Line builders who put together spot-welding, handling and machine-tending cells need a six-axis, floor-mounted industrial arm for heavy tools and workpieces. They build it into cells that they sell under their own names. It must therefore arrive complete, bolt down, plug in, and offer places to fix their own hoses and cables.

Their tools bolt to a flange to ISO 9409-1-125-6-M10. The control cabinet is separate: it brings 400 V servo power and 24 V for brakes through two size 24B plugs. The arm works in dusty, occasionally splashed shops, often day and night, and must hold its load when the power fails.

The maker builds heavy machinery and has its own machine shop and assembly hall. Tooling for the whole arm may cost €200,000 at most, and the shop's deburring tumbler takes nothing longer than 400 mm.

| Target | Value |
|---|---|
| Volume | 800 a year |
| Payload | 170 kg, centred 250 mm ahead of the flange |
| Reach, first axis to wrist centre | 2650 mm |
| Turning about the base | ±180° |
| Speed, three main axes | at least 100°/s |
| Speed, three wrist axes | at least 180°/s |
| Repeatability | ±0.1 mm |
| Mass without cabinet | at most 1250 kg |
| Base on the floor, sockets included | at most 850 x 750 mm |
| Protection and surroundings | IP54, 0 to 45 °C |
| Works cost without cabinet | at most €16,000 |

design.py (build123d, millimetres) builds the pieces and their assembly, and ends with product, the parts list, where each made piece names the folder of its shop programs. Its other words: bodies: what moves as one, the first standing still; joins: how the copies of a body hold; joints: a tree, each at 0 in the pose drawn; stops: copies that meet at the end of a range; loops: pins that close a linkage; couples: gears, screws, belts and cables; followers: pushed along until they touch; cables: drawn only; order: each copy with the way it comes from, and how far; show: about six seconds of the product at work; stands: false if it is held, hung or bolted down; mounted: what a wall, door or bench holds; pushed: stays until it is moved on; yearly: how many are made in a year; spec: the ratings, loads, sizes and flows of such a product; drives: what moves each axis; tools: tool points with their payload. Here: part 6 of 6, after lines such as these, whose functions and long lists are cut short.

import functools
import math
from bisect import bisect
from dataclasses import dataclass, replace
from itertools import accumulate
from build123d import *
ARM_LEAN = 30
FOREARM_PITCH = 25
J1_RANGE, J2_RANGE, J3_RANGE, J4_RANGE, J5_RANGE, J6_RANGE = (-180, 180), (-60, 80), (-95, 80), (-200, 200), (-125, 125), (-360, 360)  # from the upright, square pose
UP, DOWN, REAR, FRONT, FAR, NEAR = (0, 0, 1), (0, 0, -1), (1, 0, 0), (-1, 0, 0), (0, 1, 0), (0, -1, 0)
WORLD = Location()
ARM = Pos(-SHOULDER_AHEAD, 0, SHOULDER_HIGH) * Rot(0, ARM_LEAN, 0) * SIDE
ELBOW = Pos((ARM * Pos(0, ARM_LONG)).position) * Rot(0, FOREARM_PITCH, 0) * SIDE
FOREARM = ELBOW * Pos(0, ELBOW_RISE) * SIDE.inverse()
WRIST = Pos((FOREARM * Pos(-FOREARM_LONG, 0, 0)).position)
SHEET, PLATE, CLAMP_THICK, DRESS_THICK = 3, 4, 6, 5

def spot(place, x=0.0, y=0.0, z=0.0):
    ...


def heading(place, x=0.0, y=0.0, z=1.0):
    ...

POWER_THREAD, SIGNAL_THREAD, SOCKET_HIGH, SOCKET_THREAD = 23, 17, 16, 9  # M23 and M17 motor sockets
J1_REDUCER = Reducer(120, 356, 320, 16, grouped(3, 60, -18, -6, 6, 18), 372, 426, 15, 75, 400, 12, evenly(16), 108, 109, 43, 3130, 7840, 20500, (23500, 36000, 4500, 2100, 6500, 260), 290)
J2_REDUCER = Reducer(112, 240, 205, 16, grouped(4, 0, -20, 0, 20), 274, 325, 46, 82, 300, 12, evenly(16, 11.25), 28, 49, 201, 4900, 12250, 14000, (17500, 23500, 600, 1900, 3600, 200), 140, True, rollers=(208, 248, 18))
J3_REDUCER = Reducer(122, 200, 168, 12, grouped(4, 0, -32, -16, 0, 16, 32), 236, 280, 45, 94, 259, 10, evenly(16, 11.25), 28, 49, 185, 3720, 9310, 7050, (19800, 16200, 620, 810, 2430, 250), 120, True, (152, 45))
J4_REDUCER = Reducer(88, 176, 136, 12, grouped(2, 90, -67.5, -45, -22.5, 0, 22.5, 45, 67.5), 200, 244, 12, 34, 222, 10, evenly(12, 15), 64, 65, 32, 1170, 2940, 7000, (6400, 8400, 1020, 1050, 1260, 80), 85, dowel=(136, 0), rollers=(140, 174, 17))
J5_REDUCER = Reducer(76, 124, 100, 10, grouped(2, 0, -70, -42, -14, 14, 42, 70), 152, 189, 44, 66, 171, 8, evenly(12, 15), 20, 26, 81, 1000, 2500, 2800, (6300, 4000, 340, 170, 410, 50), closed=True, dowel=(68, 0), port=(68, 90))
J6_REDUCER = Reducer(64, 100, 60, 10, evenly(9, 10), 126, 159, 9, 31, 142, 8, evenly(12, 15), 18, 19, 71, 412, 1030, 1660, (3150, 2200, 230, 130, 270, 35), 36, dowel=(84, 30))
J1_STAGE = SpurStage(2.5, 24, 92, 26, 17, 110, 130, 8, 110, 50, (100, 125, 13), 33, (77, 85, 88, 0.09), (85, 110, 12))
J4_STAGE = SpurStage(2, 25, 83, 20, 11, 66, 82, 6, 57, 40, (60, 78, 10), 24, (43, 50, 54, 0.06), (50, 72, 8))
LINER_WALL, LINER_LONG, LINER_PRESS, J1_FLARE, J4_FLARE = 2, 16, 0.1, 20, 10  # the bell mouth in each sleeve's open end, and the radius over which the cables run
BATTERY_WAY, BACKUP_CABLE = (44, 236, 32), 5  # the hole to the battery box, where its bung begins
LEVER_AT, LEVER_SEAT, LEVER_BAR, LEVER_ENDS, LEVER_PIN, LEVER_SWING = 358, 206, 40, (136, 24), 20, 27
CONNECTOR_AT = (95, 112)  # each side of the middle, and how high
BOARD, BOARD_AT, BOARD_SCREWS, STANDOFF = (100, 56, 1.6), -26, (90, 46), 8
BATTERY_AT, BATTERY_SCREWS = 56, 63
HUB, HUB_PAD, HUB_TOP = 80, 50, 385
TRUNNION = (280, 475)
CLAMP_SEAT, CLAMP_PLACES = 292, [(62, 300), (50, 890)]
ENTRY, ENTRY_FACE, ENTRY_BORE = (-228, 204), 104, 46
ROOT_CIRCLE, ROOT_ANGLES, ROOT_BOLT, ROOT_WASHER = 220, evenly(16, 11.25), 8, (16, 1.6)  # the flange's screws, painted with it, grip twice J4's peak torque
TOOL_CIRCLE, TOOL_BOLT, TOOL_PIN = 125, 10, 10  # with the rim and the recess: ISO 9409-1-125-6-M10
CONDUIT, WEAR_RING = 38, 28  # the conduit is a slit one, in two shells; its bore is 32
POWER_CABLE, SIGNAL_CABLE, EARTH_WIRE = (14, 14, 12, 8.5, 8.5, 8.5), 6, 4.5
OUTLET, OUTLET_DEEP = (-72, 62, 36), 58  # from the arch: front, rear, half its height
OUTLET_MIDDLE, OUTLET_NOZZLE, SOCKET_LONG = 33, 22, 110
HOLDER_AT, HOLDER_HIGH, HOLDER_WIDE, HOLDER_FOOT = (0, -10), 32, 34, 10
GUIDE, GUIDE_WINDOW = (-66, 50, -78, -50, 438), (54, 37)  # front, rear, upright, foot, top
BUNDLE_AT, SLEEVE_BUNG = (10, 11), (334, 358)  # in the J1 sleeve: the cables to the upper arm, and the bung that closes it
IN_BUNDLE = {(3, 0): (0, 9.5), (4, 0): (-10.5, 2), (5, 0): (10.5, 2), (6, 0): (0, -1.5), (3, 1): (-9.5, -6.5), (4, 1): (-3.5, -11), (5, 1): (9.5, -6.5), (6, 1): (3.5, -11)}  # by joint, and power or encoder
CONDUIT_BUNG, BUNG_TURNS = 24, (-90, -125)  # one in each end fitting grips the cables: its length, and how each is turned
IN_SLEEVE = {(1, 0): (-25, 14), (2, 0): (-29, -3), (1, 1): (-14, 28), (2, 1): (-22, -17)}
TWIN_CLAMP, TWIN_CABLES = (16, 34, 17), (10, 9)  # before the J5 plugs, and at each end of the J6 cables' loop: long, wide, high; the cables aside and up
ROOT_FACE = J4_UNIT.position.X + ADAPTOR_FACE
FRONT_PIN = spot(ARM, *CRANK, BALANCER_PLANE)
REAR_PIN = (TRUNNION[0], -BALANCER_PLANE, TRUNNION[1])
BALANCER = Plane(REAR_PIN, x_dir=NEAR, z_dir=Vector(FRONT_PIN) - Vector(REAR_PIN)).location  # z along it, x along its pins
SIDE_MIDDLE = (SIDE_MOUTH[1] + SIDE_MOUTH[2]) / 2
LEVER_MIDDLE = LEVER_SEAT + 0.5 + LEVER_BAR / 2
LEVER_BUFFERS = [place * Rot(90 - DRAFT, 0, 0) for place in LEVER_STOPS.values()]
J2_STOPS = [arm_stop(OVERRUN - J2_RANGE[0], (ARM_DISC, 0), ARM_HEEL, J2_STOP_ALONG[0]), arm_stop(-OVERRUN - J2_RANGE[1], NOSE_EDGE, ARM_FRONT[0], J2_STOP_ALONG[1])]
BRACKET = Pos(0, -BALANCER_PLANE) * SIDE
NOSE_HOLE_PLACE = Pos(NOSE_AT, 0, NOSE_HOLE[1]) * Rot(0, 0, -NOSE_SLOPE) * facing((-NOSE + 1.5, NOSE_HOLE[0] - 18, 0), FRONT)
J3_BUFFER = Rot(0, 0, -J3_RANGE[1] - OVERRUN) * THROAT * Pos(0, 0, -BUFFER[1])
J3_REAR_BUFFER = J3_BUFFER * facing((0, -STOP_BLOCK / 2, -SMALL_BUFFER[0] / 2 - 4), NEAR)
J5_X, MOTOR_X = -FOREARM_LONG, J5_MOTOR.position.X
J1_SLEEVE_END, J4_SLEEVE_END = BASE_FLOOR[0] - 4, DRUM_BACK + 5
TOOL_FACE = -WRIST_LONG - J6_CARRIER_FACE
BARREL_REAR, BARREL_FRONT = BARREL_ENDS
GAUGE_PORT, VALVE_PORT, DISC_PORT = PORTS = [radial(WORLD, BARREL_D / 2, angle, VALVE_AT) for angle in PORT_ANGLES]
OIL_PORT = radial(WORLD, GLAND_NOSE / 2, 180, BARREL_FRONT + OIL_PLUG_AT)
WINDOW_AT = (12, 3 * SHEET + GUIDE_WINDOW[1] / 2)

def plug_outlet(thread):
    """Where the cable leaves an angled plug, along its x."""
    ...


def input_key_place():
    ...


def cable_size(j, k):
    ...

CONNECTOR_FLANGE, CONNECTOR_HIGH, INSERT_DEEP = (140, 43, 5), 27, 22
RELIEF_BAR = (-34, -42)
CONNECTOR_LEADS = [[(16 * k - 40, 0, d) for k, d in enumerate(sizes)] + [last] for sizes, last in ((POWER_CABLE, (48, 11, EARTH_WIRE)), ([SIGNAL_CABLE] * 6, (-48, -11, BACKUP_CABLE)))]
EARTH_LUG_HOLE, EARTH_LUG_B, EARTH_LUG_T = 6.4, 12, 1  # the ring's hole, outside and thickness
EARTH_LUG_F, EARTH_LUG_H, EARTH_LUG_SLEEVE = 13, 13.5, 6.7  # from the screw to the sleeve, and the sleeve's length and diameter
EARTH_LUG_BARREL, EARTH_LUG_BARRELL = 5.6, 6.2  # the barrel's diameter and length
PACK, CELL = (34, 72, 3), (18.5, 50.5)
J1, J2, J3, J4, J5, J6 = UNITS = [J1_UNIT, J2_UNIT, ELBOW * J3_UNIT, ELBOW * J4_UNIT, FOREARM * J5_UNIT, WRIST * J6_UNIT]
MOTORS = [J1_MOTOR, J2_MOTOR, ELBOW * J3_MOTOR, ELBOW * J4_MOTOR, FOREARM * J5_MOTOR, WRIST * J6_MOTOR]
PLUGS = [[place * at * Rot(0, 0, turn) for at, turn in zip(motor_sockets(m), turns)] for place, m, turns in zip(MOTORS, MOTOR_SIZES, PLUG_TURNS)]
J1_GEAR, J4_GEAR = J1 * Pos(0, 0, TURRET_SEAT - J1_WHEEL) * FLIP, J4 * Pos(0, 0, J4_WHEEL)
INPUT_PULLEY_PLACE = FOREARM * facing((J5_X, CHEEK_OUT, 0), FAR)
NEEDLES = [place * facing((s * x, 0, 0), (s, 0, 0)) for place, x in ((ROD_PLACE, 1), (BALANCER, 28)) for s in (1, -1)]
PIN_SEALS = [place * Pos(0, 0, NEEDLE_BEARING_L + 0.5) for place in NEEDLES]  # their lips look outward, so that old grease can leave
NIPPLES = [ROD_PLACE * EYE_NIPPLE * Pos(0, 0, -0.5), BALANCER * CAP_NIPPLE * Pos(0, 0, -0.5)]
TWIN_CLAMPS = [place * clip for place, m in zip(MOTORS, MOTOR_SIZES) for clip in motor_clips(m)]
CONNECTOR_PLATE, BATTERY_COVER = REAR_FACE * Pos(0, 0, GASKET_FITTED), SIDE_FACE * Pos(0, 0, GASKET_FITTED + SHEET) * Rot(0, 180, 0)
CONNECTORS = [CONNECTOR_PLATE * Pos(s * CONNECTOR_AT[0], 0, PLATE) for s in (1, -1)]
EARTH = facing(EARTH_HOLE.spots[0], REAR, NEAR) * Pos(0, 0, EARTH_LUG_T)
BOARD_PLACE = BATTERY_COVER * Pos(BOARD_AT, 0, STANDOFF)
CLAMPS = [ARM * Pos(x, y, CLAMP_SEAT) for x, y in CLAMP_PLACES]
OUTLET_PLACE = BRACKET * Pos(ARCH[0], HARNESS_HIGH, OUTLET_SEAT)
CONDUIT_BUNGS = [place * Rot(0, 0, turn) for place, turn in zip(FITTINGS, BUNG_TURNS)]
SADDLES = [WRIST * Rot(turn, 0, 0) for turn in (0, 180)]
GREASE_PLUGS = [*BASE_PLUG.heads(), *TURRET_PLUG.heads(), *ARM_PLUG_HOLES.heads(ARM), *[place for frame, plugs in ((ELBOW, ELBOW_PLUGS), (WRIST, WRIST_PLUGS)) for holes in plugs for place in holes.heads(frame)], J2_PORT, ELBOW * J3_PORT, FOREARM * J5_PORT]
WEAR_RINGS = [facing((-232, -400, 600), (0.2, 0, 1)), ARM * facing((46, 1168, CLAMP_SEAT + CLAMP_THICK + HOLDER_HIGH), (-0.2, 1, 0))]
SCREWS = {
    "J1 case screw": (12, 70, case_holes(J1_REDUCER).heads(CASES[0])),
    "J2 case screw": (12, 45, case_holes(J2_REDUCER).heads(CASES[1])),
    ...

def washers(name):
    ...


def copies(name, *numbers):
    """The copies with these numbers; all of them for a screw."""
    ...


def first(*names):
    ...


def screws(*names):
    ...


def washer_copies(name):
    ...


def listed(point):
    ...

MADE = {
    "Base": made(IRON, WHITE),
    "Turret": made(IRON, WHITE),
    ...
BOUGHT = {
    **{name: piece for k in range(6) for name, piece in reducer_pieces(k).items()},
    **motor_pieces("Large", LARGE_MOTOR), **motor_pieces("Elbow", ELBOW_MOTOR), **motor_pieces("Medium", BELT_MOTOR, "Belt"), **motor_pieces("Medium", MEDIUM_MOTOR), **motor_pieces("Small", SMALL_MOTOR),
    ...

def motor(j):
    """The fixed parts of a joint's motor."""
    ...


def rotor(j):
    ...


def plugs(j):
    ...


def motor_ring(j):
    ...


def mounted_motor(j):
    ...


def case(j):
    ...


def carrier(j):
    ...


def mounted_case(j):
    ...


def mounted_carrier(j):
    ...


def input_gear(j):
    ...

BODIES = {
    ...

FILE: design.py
    "wrist": [
        *first("Wrist housing", "J6 motor plate"), *copies("Cable saddle", 1, 2), *mounted_case(5), *mounted_case(6), *mounted_motor(6), *screws("Motor plate screw", "Saddle screw, thread lock"), *copies("Grease plug", 9, 10, 11, 12),
        "Twin clamp-3", "Twin clamp screw, thread lock-3",
    ],
    "J6 rotor": [rotor(6), input_gear(6), "J6 input screw, thread lock-1"],
    "flange": ["Tool flange-1", "Carrier dowel-3", *mounted_carrier(6)],
}


def hinge(name, on, moves, place, way=1, **more):
    return {"name": name, "type": "hinge", "on": on, "moves": moves, "at": listed(place.position), "axis": listed(heading(place, z=way)), **more}


JOINTS = [
    hinge("J1", "base", "turret", J1, -1, range=J1_RANGE),
    hinge("J2", "turret", "lower arm", J2, range=[a + ARM_LEAN for a in J2_RANGE]),
    hinge("J3", "lower arm", "elbow", J3, range=[a + FOREARM_PITCH - ARM_LEAN for a in J3_RANGE]),
    hinge("J4", "elbow", "forearm", J4, -1, range=J4_RANGE),
    hinge("J5", "forearm", "wrist", J5, range=[a - FOREARM_PITCH for a in J5_RANGE]),
    hinge("J6", "wrist", "flange", J6, -1, range=J6_RANGE),
    hinge("J1 gear", "turret", "J1 gear", J1_GEAR),
    hinge("J4 gear", "elbow", "J4 gear", J4_GEAR),
    hinge("J5 input", "forearm", "J5 input", INPUT_PULLEY_PLACE),
    *[hinge(f"J{k + 1} rotor", body, f"J{k + 1} rotor", MOTORS[k]) for k, body in enumerate(("turret", "turret", "elbow", "elbow", "forearm", "wrist"))],
    hinge("trunnion", "turret", "balancer barrel", BRACKET * Pos(*TRUNNION)),
    {"name": "balancer", "type": "slide", "on": "balancer barrel", "moves": "balancer rod", "at": listed(spot(BALANCER, z=BARREL_FRONT)), "axis": listed(heading(BALANCER))},
    hinge("stop lever", "base", "stop lever", Pos(LEVER_AT, 0, LEVER_MIDDLE), range=[-LEVER_SWING, LEVER_SWING]),
]
COUPLES = [
    {"follows": "J1 gear", "drive": "J1", "ratio": J1_REDUCER.ratio, "between": [input_gear(1), "J1 reducer carrier-1"], "unit": True},
    {"follows": "J1 rotor", "drive": "J1 gear", "ratio": J1_STAGE.wheel / J1_STAGE.pinion, "between": ["J1 pinion-1", "J1 centre gear-1"]},
    {"follows": "J2 rotor", "drive": "J2", "ratio": J2_REDUCER.ratio, "between": [input_gear(2), "J2 reducer case-1"], "unit": True},
    {"follows": "J3 rotor", "drive": "J3", "ratio": -J3_REDUCER.ratio, "between": [input_gear(3), "J3 reducer case-1"], "unit": True},
    {"follows": "J4 gear", "drive": "J4", "ratio": J4_REDUCER.ratio, "between": [input_gear(4), "J4 reducer carrier-1"], "unit": True},
    {"follows": "J4 rotor", "drive": "J4 gear", "ratio": J4_STAGE.wheel / J4_STAGE.pinion, "between": ["J4 pinion-1", "J4 centre gear-1"]},
    {"follows": "J5 input", "drive": "J5", "ratio": J5_REDUCER.ratio, "between": [input_gear(5), "J5 reducer case-1"], "unit": True},
    {"follows": "J5 rotor", "drive": "J5 input", "between": ["Motor pulley-1", "Input pulley-1"], "belt": "J5 belt-1"},
    {"follows": "J6 rotor", "drive": "J6", "ratio": J6_REDUCER.ratio, "between": [input_gear(6), "J6 reducer carrier-1"], "unit": True},
]
# At the joint: rated and peak N m, and degrees a second. Each is the lesser of what the reducer bears and what motor and gearing give, rounded down.
# With 170 kg centred 250 mm off the flange, gravity asks 8900 N m of J2 leaning back and 9700 reaching forward; the balancer leaves the drive 4870 at most.
# J3 holds 3530 N m with the load on the flange, and 3940 with it 250 mm off and the forearm level.
RATINGS = [(3100, 7800, 120), (4900, 12250, 110), (3700, 9300, 120), (1100, 2940, 205), (1000, 2500, 215), (410, 1030, 305)]
DRIVES = [{"joint": f"J{j}", "by": [motor(j)[0], rotor(j)], "rated": rated, "peak": peak, "speed": speed, "brake": True} for j, (rated, peak, speed) in enumerate(RATINGS, 1)]
# The rod seals and the wiper are folded into their grooves and grip with their lips; the standoffs are clinched
JOINS = [[*first(one, other), "press"] for one, other in [
    ("J1 cable sleeve", "Turret"), ("J4 cable sleeve", "Forearm adaptor"), ("J1 sleeve seal", "Base"), ("J4 sleeve seal", "Elbow housing"), ("J5 input seal", "J5 reducer carrier"), ("Rod wiper", "Balancer gland"), ("Nose cap", "Lower arm"),
    ("Belt case plug", "Forearm"), ("Cable bung", "Base"), ("Sleeve bung", "J1 cable sleeve"), ("Forearm dowel", "Forearm adaptor"),
    ("J1 gear bearing inner ring", "J1 centre gear"), ("J4 gear bearing inner ring", "J4 centre gear"), ("J5 input bearing inner ring", "J5 reducer input gear"),
    ("J1 sleeve liner", "J1 cable sleeve"), ("J4 sleeve liner", "J4 cable sleeve"),
]]
JOINS += [[f"{name}-{k}", "Rod eye-1" if k < 3 else "Balancer cap-1", "press"] for name in ("Needle bearing cup", "Pin seal") for k in range(1, 5)]
JOINS += [[f"{name}-{k}", f"{seat}-1", "press"] for name, seats in (
    ("Rod seal", ["Balancer gland"] * 2), ("Bracket dowel", ["Turret"] * 2), ("Carrier dowel", ["Elbow housing", "Forearm", "Tool flange", "Forearm adaptor"]), ("Standoff", ["Battery cover"] * 4),
    ("Conduit bung", ["Conduit outlet", "Conduit socket"]),
) for k, seat in enumerate(seats, 1)]


# ---------------------------------------------------------------- harness
def way(body, frame, point, direction):
    return body, Vector(spot(frame, *point)), Vector(heading(frame, *direction)).normalized()


def back(route):
    return [(body, at, -direction) for body, at, direction in route[::-1]]


def into_plug(j, k, body):
    return way(body, PLUGS[j - 1][k], plug_outlet((POWER_THREAD, SIGNAL_THREAD)[k]), FRONT)


def beside(route, side, u, v):
    """A cable's place in the bundle that follows a route; side is where u points at its start."""
    side, out = Vector(side), []
    for k, (body, at, direction) in enumerate(route):
        turn = route[k - 1][2].cross(direction) if k else Vector()
        if turn.length > 1e-6:
            side = side.rotate(Axis((0, 0, 0), turn), route[k - 1][2].get_angle(direction))
        out.append((body, at + side * u + direction.cross(side) * v, direction))
    return out


CONDUIT_OUT = CLAMP_SEAT + CLAMP_THICK + HOLDER_HIGH
CONDUIT_WAY = [
    way("turret", OUTLET_PLACE, (OUTLET[0] - OUTLET_NOZZLE, 0, OUTLET_MIDDLE), FRONT),
    way("turret", WORLD, (-160, -352, 392), (-1, -0.5, 0.15)),
    way("turret", WORLD, (-238, -398, 500), (-0.1, -0.1, 1)),
    *[way("turret", WEAR_RINGS[0], (0, 0, z), UP) for z in (-WEAR_RING / 2, WEAR_RING / 2)],
    *[way("lower arm", CLAMPS[0], (HOLDER_AT[0], HOLDER_AT[1] + y, CLAMP_THICK + HOLDER_HIGH), FAR) for y in (-HOLDER_WIDE / 2, HOLDER_WIDE / 2)],
    way("lower arm", ARM, (66, 580, CONDUIT_OUT), FAR),
    *[way("lower arm", CLAMPS[1], (HOLDER_AT[0], HOLDER_AT[1] + y, CLAMP_THICK + HOLDER_HIGH), FAR) for y in (-HOLDER_WIDE / 2, HOLDER_WIDE / 2)],
    *[way("lower arm", WEAR_RINGS[1], (0, 0, z), UP) for z in (-WEAR_RING / 2, WEAR_RING / 2)],
    way("elbow", ELBOW, (-112, 206, 334), (-1, 0.35, -0.2)),
    way("elbow", ELBOW, (*ENTRY, ENTRY_FACE + SOCKET_LONG), DOWN),
]
# The motor cables are torsion cables for 180 degrees a metre. Each hangs free for over a metre across J1, in a loop that lies round the bell, and across J4, in a coil in the forearm.
BELL_LOOP = [
    way("base", WORLD, (*BUNDLE_AT, J1_SLEEVE_END), UP),
    *[way("base", Pos(-88, -64, 66) * Rot(0, 0, -45 * k), (98, 0, 0), FAR) for k in range(5)],
    way("base", WORLD, (-20, 125, 66), FRONT),
]
IN_BELL = {lead: (x - BUNDLE_AT[0], y - BUNDLE_AT[1]) for lead, (x, y) in IN_SLEEVE.items()} | IN_BUNDLE
COIL = [
    way("elbow", FOREARM, (J4_SLEEVE_END + J4_FLARE, 0, 0), FRONT),
    way("forearm", FOREARM, (ROOT_FACE - 10, 0, 0), FRONT),
    way("forearm", FOREARM, (-538, 32, -28), (-1, 1.3, 0)),
    *[way("forearm", FOREARM * Rot(60 * k, 0, 0), (-570 - 32 * k, 58, 0), (-0.55, 0, 1)) for k in range(6)],
]
IN_WRIST_SLEEVE = {(5, 0): (7, -7), (5, 1): (-7, -7), (6, 0): (7, 7), (6, 1): (-7, 7)}


def through_bung(body, place):
    return [way(body, place, (0, 0, z), UP) for z in (0, CONDUIT_BUNG)]


def trunk(u, v):
    """From the J1 sleeve's bung into the elbow housing."""
    deck = [
        *[way("turret", WORLD, (*BUNDLE_AT, z), UP) for z in SLEEVE_BUNG],
        way("turret", WORLD, (BUNDLE_AT[0], -44, HUB_TOP + WINDOW_AT[1]), NEAR),
        way("turret", WORLD, (WINDOW_AT[0], GUIDE[2] - 8, HUB_TOP + WINDOW_AT[1]), NEAR),
        way("turret", OUTLET_PLACE, (12, 0, -19), UP),
    ]
    arm = [*through_bung("turret", CONDUIT_BUNGS[0]), *CONDUIT_WAY]
    elbow = [*through_bung("elbow", CONDUIT_BUNGS[1]), way("elbow", ELBOW, (*ENTRY, 66), DOWN)]
    return [at for route, start in zip((deck, arm, elbow), (WORLD, *CONDUIT_BUNGS)) for at in beside(route, heading(start, 1, 0, 0), u, v)]


def through_relief(k, lead):
    return [way("base", CONNECTORS[k], (*CONNECTOR_LEADS[k][lead][:2], z), DOWN) for z in (-INSERT_DEEP, RELIEF_BAR[1] - 2)]


def through_base(j, k):
    """From the connector's insert, round the bell, to the foot of the J1 sleeve."""
    loop = beside(BELL_LOOP, REAR, *IN_BELL[j, k])[::-1]
    relief = through_relief(k, j - 1)
    over = [way("base", WORLD, (96, 130 + 0.6 * relief[0][1].Y, 108), (-1, 1, -0.1))] * k  # the encoder cables cross over the power cables
    return [*relief, way("base", WORLD, (236, 0.8 * relief[0][1].Y, CONNECTOR_AT[1] if k else loop[0][1].Z + 16), (-1, 0.7 * k, 0.2 * (k - 1))), *over, *loop]


def through_forearm(j, k):
    return beside(COIL, FAR, *IN_WRIST_SLEEVE[j, k])


def clamped(body, place, k):
    return [way(body, place, (x, TWIN_CABLES[0] * (1 - 2 * k), TWIN_CABLES[1]), REAR) for x in (-TWIN_CLAMP[0] / 2, TWIN_CLAMP[0] / 2)]


def across_j5(k):
    """Between a clamp on the J5 motor and one by the J5 axis hangs a loop of 340 mm, of which the wrist takes 310 at most within its range."""
    y, centre = -64 - 15 * k, FOREARM * Pos(J5_X, 0, 0)
    loop = [way("forearm", centre, at, direction) for at, direction in (((180, y, -86), (-0.35, 0, -1)), ((128, y, -134 - 8 * k), FRONT), ((68, y, -58), (-0.15, 0, 1)))]
    return [*clamped("forearm", TWIN_CLAMPS[0], k), *loop, *back(clamped("wrist", TWIN_CLAMPS[2], k))]


BRANCHES = {
    (1, 0): [way("turret", WORLD, (-55, 37, 446), (-1, 0.9, 0.55)), way("turret", WORLD, (-97, 104, 462), (-0.1, 1, 0.45))],
    (1, 1): [way("turret", WORLD, (-50, 36, 462), (-1, 0.3, 0.8)), way("turret", WORLD, (-84, 56, 600), (0, 0.1, 1))],
    (2, 0): [way("turret", WORLD, (-74, 16, 447), (-1, 0.55, 0.25)), way("turret", WORLD, (-146, 120, 456), (-0.35, 1, 0.45))],
    (2, 1): [way("turret", WORLD, (-70, -4, 428), (-1, 0.6, 0)), way("turret", WORLD, (-160, 170, 440), (-0.35, 1, 0.4))],
    (3, 0): [way("elbow", ELBOW, (-206, 140, -8), (0.45, -1, -0.4)), way("elbow", ELBOW, (-150, 76, -70), (0.5, -0.05, -1)), way("elbow", ELBOW, (-124, 80, -120), (0.2, 0, -1))],
    (3, 1): [way("elbow", ELBOW, (-226, 130, -12), (0.2, -1, -0.4)), way("elbow", ELBOW, (-176, 70, -84), (0.5, -0.1, -1)), way("elbow", ELBOW, (-104, 62, -190), (0.5, -0.2, -1))],
    (4, 0): [way("elbow", ELBOW, (-166, 226, -4), (1, 0.5, -0.45))],
    (4, 1): [way("elbow", ELBOW, (-160, 206, -8), (1, 0.2, -0.3))],
    (5, 0): [*through_forearm(5, 0), way("forearm", FOREARM, (-830, 70, 16), FRONT), *back(clamped("forearm", TWIN_CLAMPS[1], 0))],
    (5, 1): [*through_forearm(5, 1), way("forearm", FOREARM, (-830, 64, -4), FRONT), *back(clamped("forearm", TWIN_CLAMPS[1], 1))],
    (6, 0): [*through_forearm(6, 0), way("forearm", FOREARM, (-788, 34, 2), (-1, -0.5, 0.3)), way("forearm", FOREARM, (-870, -52, -44), (-1, -0.2, -0.1)), *across_j5(0), way("wrist", WRIST, (-66, -66, -52), DOWN), way("wrist", WRIST, (-14, -60, -96), (1, 0.25, 0))],
    (6, 1): [*through_forearm(6, 1), way("forearm", FOREARM, (-780, 37, -16), (-1, -1, 0)), way("forearm", FOREARM, (-870, -62, -38), (-1, -0.25, -0.15)), *across_j5(1), way("wrist", WRIST, (-54, -64, -52), DOWN), way("wrist", WRIST, (-22, -64, -74), REAR), way("wrist", WRIST, (50, -48, -72), (1, 0.35, 0))],
}
MOTOR_BODIES = ("turret", "turret", "elbow", "elbow", "forearm", "wrist")


def motor_cable(j, k):
    if j < 3:
        run = [way("turret", WORLD, (*IN_SLEEVE[j, k], z), UP) for z in (SLEEVE_BUNG[0], HUB_TOP + 6)]
    else:
        run = trunk(*IN_BUNDLE[j, k])
    return cable(cable_size(j, k), [*through_base(j, k), *run, *BRANCHES[j, k], into_plug(j, k, MOTOR_BODIES[j - 1])])


def cable(d, route, finish="black rubber"):
    return {"d": d, "finish": finish, "through": [[body, listed(at), listed(direction)] for body, at, direction in route]}


BOARD_SOCKETS, SOCKET_PITCH = {"battery": (-38, 0), "encoders": (18, 0)}, 2.5
SERVICE_LOOP = [  # it lets the cover come away with its board
    *[way("base", WORLD, at, direction) for at, direction in (((-22, 294, 108), (-1, 0, 0.6)), ((-86, 292, 92), DOWN), ((-36, 294, 70), (1, 0, 0.3)))],
    *[way("base", WORLD, (0, BATTERY_WAY[1] + y, SIDE_MIDDLE), NEAR) for y in (BATTERY_WAY[2] + 1, -2)],
]
EARTH_LOOP = [
    *[way("base", WORLD, at, direction) for at, direction in (((304, 112, 120), NEAR), ((315, 94, 135), (0.65, 0, 1)), ((326, 112, 151), FAR))],
    way("base", EARTH, (EARTH_LUG_F + EARTH_LUG_H + 6, 0, EARTH_LUG_BARREL / 2 - EARTH_LUG_T), FRONT),
    way("base", EARTH, (EARTH_LUG_F + EARTH_LUG_BARRELL - 0.8, 0, EARTH_LUG_BARREL / 2 - EARTH_LUG_T), FRONT),
]


def battery_lead(side, finish):
    x, y = BOARD_SOCKETS["battery"]
    pole = way("base", BATTERY_COVER, (BATTERY_AT, side * 12, SHEET + PACK[2] + CELL[0] - 1), UP)
    return cable(1.6, [pole, way("base", BOARD_PLACE, (20, side * 14, 42 - 2 * side), FRONT), way("base", BOARD_PLACE, (x + side * SOCKET_PITCH / 2, y, BOARD[2]), DOWN)], finish)


# The cabinet's drives, contactors and stop circuit are outside the arm. Its rails come in at the two connectors of the base:
#   560 V DC bus, through six inverters: U, V, W and earth to each motor, 4 x 4 mm2 to J1 and J2 and 4 x 2.5 mm2 to J3 (16 A, 45 A peak), 4 x 1 mm2 to J4 to J6 (7 A, 20 A peak); power connector, each motor's power cable and M23 plug.
#   Earth: 6 mm2 from the power connector to a screw of its own in the base; turret, elbow, forearm and wrist take it from their motors, through the screws in the bare flanges.
#   24 V, 6 A, through the safety relays: one pair in each power cable to that motor's brake (1.2 A at most), which closes when a stop button cuts the drives.
#   5 V, 0.2 A from each drive, and its RS-485 pair: encoder connector, each motor's encoder cable and M17 plug.
#   3.6 V, 0.3 mA from the battery pack: battery board (a fuse, and one Schottky diode for each encoder, which leaves it 3.4 V), the back-up cable, and one pair in each encoder cable.
CABLES = [
    cable(CONDUIT, CONDUIT_WAY, "black plastic"),
    *[motor_cable(j, k) for j in range(1, 7) for k in (0, 1)],
    cable(BACKUP_CABLE, [way("base", BOARD_PLACE, (*BOARD_SOCKETS["encoders"], BOARD[2]), UP), *SERVICE_LOOP, way("base", WORLD, (60, 100, 34), (1, -1.4, 0)), way("base", WORLD, (170, -40, 62), (1, -0.9, 0.3)), *back(through_relief(1, -1))]),
    cable(EARTH_WIRE, [*through_relief(0, -1), *EARTH_LOOP], "green plastic"),
    *[battery_lead(side, finish) for side, finish in ((-1, "red plastic"), (1, "black plastic"))],
]


# ---------------------------------------------------------------- order of assembly
def put(names, direction=None, travel=60, frame=WORLD):
    names = [names] if isinstance(names, str) else names
    return {"put": names, "from": listed(heading(frame, *direction)), "travel": travel} if direction else {"put": names}


def drive_in(name, *numbers):
    d, long, places = SCREWS[name]
    return put(copies(name, *numbers), UP, long + 2, places[numbers[0] - 1 if numbers else 0])


def group(name, steps, *placing):
    return [{"group": name, "steps": steps}, put("@" + name, *placing)]


def stretched_on(name):
    return {"put": [name], "in_place": "opened"}  # a ring that is stretched or folded into its groove


def reducer_steps(j):
    return [put([*case(j), *carrier(j), *[input_gear(j)] * (f"J{j} input screw, thread lock" not in SCREWS)]), stretched_on(f"J{j} O-ring-1"), put(f"J{j} carrier O-ring-1", DOWN, 35, UNITS[j - 1])]


def plug_steps(j):
    return [put(name, UP, 12, place) for name, place in zip(plugs(j), PLUGS[j - 1])]


def motor_steps(j, *fitted_first):
    return [*group(f"J{j} motor", [put([*motor(j), rotor(j)]), *[put(name, UP, 80, MOTORS[j - 1]) for name in motor_ring(j)], *fitted_first], DOWN, 160, MOTORS[j - 1]), drive_in(f"J{j} motor screw")]


def geared_motor_steps(j, *before_plugs):
    return [*motor_steps(j, put(input_gear(j), UP, 75, MOTORS[j - 1]), drive_in(f"J{j} input screw, thread lock")), *before_plugs, *plug_steps(j)]


def grease_plugs(*numbers):
    return [put(f"Grease plug-{k}", UP, 14, GREASE_PLUGS[k - 1]) for k in numbers]


def bearing(name):
    return first(f"{name} outer ring", f"{name} inner ring")


def needle_bearings(*numbers):
    return [put([f"Needle bearing cup-{k}", f"Needle bearing needles-{k}"], UP, 40, NEEDLES[k - 1]) for k in numbers]


def pin_seals(*numbers):
    return [put(f"Pin seal-{k}", UP, 15, PIN_SEALS[k - 1]) for k in numbers]


def on_washers(name):
    return [put(washer_copies(name), UP, 20, washers(name)[0]), drive_in(f"{name} screw")]


def forearm_screw(k):
    """It comes in from the side, ahead of the flange."""
    long, place = SCREWS["Forearm screw"][1], SCREWS["Forearm screw"][2][k - 1]
    outward = heading(J4 * Rot(0, 0, ROOT_ANGLES[k - 1]), 80, 0, 0)
    return {"put": [f"Forearm screw-{k}"], "path": [listed(heading(place, z=long + 2)), listed(outward)]}


def twin_clamp(k):
    return [put(f"Twin clamp-{k}", UP, 10, TWIN_CLAMPS[k - 1]), drive_in("Twin clamp screw, thread lock", k)]


BALANCER_STEPS = [
    put("Balancer rod-1"), stretched_on("Guide ring-1"), put("Balancer barrel-1", DOWN, 240, BALANCER),
    *group("gland", [put("Balancer gland-1"), *map(stretched_on, (*copies("Rod seal", 1, 2), "Rod wiper-1", "Barrel O-ring-2"))], UP, 440, BALANCER), put("Oil plug-1", UP, 14, BALANCER * OIL_PORT),
    *group("cap", [
        put("Balancer cap-1"), stretched_on("Barrel O-ring-1"), *needle_bearings(3, 4), *pin_seals(3, 4), put("Grease nipple-2", UP, 10, NIPPLES[1]),
        *[put(name, UP, 14, BALANCER * place) for name, place in zip(first("Pressure gauge", "Charging valve", "Burst disc"), PORTS)],
    ], DOWN, 50, BALANCER),
    *group("eye", [put("Rod eye-1"), stretched_on("Rod O-ring-1"), *needle_bearings(1, 2), *pin_seals(1, 2), put("Grease nipple-1", UP, 10, NIPPLES[0])], UP, 50, BALANCER),
]
LOWER_ARM_STEPS = [
    put("Lower arm-1"), *grease_plugs(3, 4, 5, 6), put("Nose cap-1", UP, 20, ARM * NOSE_HOLE_PLACE),
    *group("J2 reducer", reducer_steps(2), DOWN, 130, ARM), drive_in("J2 case screw"),
    *group("J3 reducer", reducer_steps(3), DOWN, 50, ARM), drive_in("J3 case screw"),
    put(copies("Clamp plate", 1, 2), UP, 10, ARM), drive_in("Clamp plate screw, thread lock"), put(copies("Conduit holder", 1, 2), UP, 20, ARM), drive_in("Holder screw"),
]
ELBOW_STEPS = [
    put("Elbow housing-1"), *grease_plugs(7, 8, 14), put("Elbow buffer-1", UP, 20, ELBOW * J3_BUFFER), put("Elbow rear buffer-1", UP, 20, ELBOW * J3_REAR_BUFFER),
    put("Carrier dowel-1", UP, 15, J3), put("J4 sleeve seal-1", DOWN, 120, J4),
    *group("J4 reducer", [*reducer_steps(4), put("J4 centre gear-1", UP, 10, J4), drive_in("J4 gear screw, thread lock"), put(bearing("J4 gear bearing"), UP, 15, J4)], DOWN, 110, J4), drive_in("J4 case screw"),
    *group("adaptor", [put("Forearm adaptor-1"), put("J4 cable sleeve-1", DOWN, 180, J4), put("Forearm dowel-1", DOWN, 15, J4), put("Carrier dowel-4", UP, 15, J4)], DOWN, 170, J4), drive_in("J4 carrier screw"),
    {"put": ["J4 sleeve liner-1"], "path": [listed(heading(ELBOW, 35, 0, 0)), listed(heading(ELBOW, z=-220))]},
    *motor_steps(4, put("J4 pinion-1", UP, 55, MOTORS[3]), put("Small end plate-1", UP, 10, MOTORS[3]), drive_in("J4 pinion screw, thread lock")), *plug_steps(4),
    *group("socket", [put("Conduit socket-1"), put("Conduit bung-2", DOWN, 50, CONDUIT_BUNGS[1])], UP, 20, ELBOW), drive_in("Socket screw"), put("Dress bracket-1", DOWN, 20, ELBOW), drive_in("Dress bracket screw, thread lock"),
]
WRIST_STEPS = [
    put("Wrist housing-1"), *grease_plugs(9, 10, 11, 12), put("J6 motor plate-1", REAR, 10), drive_in("Motor plate screw"),
    *group("J6 reducer", reducer_steps(6), FRONT, 100), drive_in("J6 case screw"), *group("flange", [put("Tool flange-1"), put("Carrier dowel-3", REAR, 15)], FRONT, 15), drive_in("J6 carrier screw"),
    *group("J5 reducer", [*reducer_steps(5), put("J5 input seal-1", FAR, 70)], FAR, 20), drive_in("J5 case screw"),
    *geared_motor_steps(6, *[step for k, place in enumerate(SADDLES, 1) for step in (put(f"Cable saddle-{k}", UP, 20, place), drive_in("Saddle screw, thread lock", 2 * k - 1, 2 * k))]), *twin_clamp(3),
]
FOREARM_STEPS = [
    *group("forearm", [put("Forearm-1"), *grease_plugs(15), put("Belt case plug-1", NEAR, 20, FOREARM), put("Carrier dowel-2", NEAR, 15)], FRONT, 20, FOREARM), *map(forearm_screw, range(1, len(ROOT_ANGLES) + 1)),
    *group("J5 motor", [put([*motor(5), rotor(5)]), *plug_steps(5), *twin_clamp(1), *twin_clamp(2)], NEAR, 320), *on_washers("J5 motor"), drive_in("Draw screw, thread lock"),
    *group("wrist", WRIST_STEPS, NEAR, 120), *on_washers("J5 carrier"), drive_in("J5 carrier rear screw"), put(bearing("J5 input bearing"), FAR, 60), put("Bearing retainer-1", FAR, 40), drive_in("Retainer screw, thread lock"),
    put("J5 input key-1", UP, 10, J5 * input_key_place()), *group("belt drive", [put(first("Input pulley", "Motor pulley")), {"put": ["J5 belt-1"], "in_place": "wound"}], FAR, 55),  # the endless belt is laid round both pulleys
    put(copies("Small end plate", 2, 3), FAR, 10), drive_in("Pulley screw, thread lock"), put("Belt gasket-1", FAR, 50), put("Belt cover-1", FAR, 50), drive_in("Belt cover screw, thread lock"),
]
# The arm is built on a stand that leaves the base open below.
# The cables are made up and tested on the bench, and drawn in from their motors toward the base, modules first; the conduit and its fittings close round them, and the modules clip into the connectors.
# Last the belt is tightened, the grease rooms and pivots are filled, the balancer is charged, and each joint is set to zero with the mastering gauge
ORDER = [
    put("Base-1"), *grease_plugs(1), put("J1 sleeve seal-1", UP, 70),
    *[put(f"J1 buffer-{k}", UP, 20, place) for k, place in enumerate(LEVER_BUFFERS, 1)], put("Stop lever-1", UP, 60), put("Lever pivot-1", UP, 75),
    *group("J1 reducer", reducer_steps(1), UP, 60), drive_in("J1 case screw"), put("J1 centre gear-1", UP, 10), drive_in("J1 gear screw, thread lock"), put(bearing("J1 gear bearing"), UP, 20),
    *group("turret", [put("Turret-1"), put("J1 cable sleeve-1", UP, 250), *[put(f"Arm buffer-{k}", UP, 20, J2_STOPS[k - 1]) for k in (1, 2)]], UP, 250),
    drive_in("J1 carrier screw"), *grease_plugs(2, 13), put("J1 sleeve liner-1", DOWN, 150), put("Sleeve bung-1", UP, 60), *group("guide", [put("Cable guide-1"), stretched_on("Guide grommet-1")], UP, 10), drive_in("Cable guide screw, thread lock"),
    *motor_steps(1, put("J1 pinion-1", DOWN, 75), put("Large end plate-1", DOWN, 10), drive_in("J1 pinion screw, thread lock")), *plug_steps(1),
    *group("lower arm", LOWER_ARM_STEPS, NEAR, 150), drive_in("J2 carrier screw"), *geared_motor_steps(2),
    put(copies("Bracket dowel", 1, 2), UP, 20), put("Balancer bracket-1", UP, 20), drive_in("Bracket screw"), *group("outlet", [put("Conduit outlet-1"), put("Conduit bung-1", UP, 55, CONDUIT_BUNGS[0])], NEAR, 10), drive_in("Outlet screw"),
    *group("balancer", BALANCER_STEPS, DOWN, 800, BALANCER), put(copies("Thrust washer", 1, 2), NEAR, 100, BALANCER), put("Front pin-1", NEAR, 125), put("Rear pin-1", NEAR, 170),
    put(first("Front keeper", "Rear keeper"), NEAR, 20), drive_in("Front keeper screw, thread lock"), drive_in("Rear keeper screw, thread lock"),
    *group("elbow", ELBOW_STEPS, FAR, 200), drive_in("J3 carrier screw"), *geared_motor_steps(3),
    *FOREARM_STEPS,
    put(copies("Wear ring", 1, 2), NEAR, 60),
    put(first("Earth lug terminal", "Earth lug sleeve"), REAR, 70), put("Earth washer-1", REAR, 70), drive_in("Earth screw"),
    put("Connector gasket-1", REAR, 10), put("Connector plate-1", REAR, 10), put(first("Power connector", "Encoder connector"), REAR, 50), drive_in("Connector screw, thread lock"), drive_in("Connector plate screw, thread lock"),
    put("Cable bung-1", FAR, 95), put("Battery gasket-1", FAR, 10),
    *group("battery", [put("Battery cover-1"), put(copies("Standoff", 1, 2, 3, 4), FAR, 10), put("Battery board-1", NEAR, 10), drive_in("Board screw"), put("Battery pack-1", NEAR, 10), drive_in("Battery screw, thread lock")], FAR, 30),
    drive_in("Battery cover screw, thread lock"), put("Bottom gasket-1", DOWN, 20), put("Bottom cover-1", DOWN, 20), drive_in("Bottom cover screw, thread lock"),
]

# The balancer at its shortest: the gas, and its push on both pins.
LOADS = [{"in": "Balancer barrel-1", "bar": 100}, *[{"on": f"{pin} pin-1", "newtons": 55000, "way": listed(heading(BALANCER, z=s)), "at": listed(at)} for pin, at, s in (("Front", FRONT_PIN, 1), ("Rear", REAR_PIN, -1))]]
TOOL_POINT = listed(spot(J6, z=TOOL_FACE))
product = {
    "name": "Six-axis industrial robot arm, 170 kg payload, 2650 mm reach",
    "yearly": 800,
    "pieces": {**{name: {"folder": name.lower().replace(" ", "_"), **piece} for name, piece in MADE.items()}, **BOUGHT},
    "bodies": BODIES,
    "joins": JOINS,
    "joints": JOINTS,
    "stops": [{"joint": "stop lever", "at": s * LEVER_SWING, "between": ["Stop lever-1", f"J1 buffer-{k}"]} for s, k in ((-1, 1), (1, 2))],
    "loops": [{"between": ["balancer rod", "lower arm"], "at": listed(FRONT_PIN), "axis": NEAR}],
    "couples": COUPLES,
    "followers": [{"joint": "stop lever", "between": ["Stop lever-1", "Turret-1"], "pushed": True}],
    "drives": DRIVES,
    "tools": [{"on": "Tool flange-1", "at": TOOL_POINT, "payload_kg": 170}],
    "cables": CABLES,
    "order": ORDER,
    "show": [
        {"move": {"J1": -35, "J2": 62, "J3": -2, "J5": 30}, "seconds": 1.3},
        {"move": {"J2": 76, "J3": -4, "J5": 18, "J6": 90}, "seconds": 0.7},
        {"move": {"J2": 35, "J3": 0, "J5": 55}, "seconds": 0.8},
        {"move": {"J1": 110, "J4": 180, "J5": -70, "J6": -180}, "seconds": 1.6},
        {"move": {"J2": 70, "J3": -40}, "seconds": 0.8},
        {"move": {"J1": 0, "J2": 0, "J3": 0, "J4": 0, "J5": 0, "J6": 0}, "seconds": 1.5},
    ],
    "stands": False,
    "mounted": ["Base-1"],
    "spec": {"grams": 1092000, "volts": 400, "watts": 8000, "ip": 54, "celsius": [0, 45], "mates": [["Tool flange-1", f"PCD {TOOL_CIRCLE}"]], "loads": LOADS},  # the watts are an estimate
}
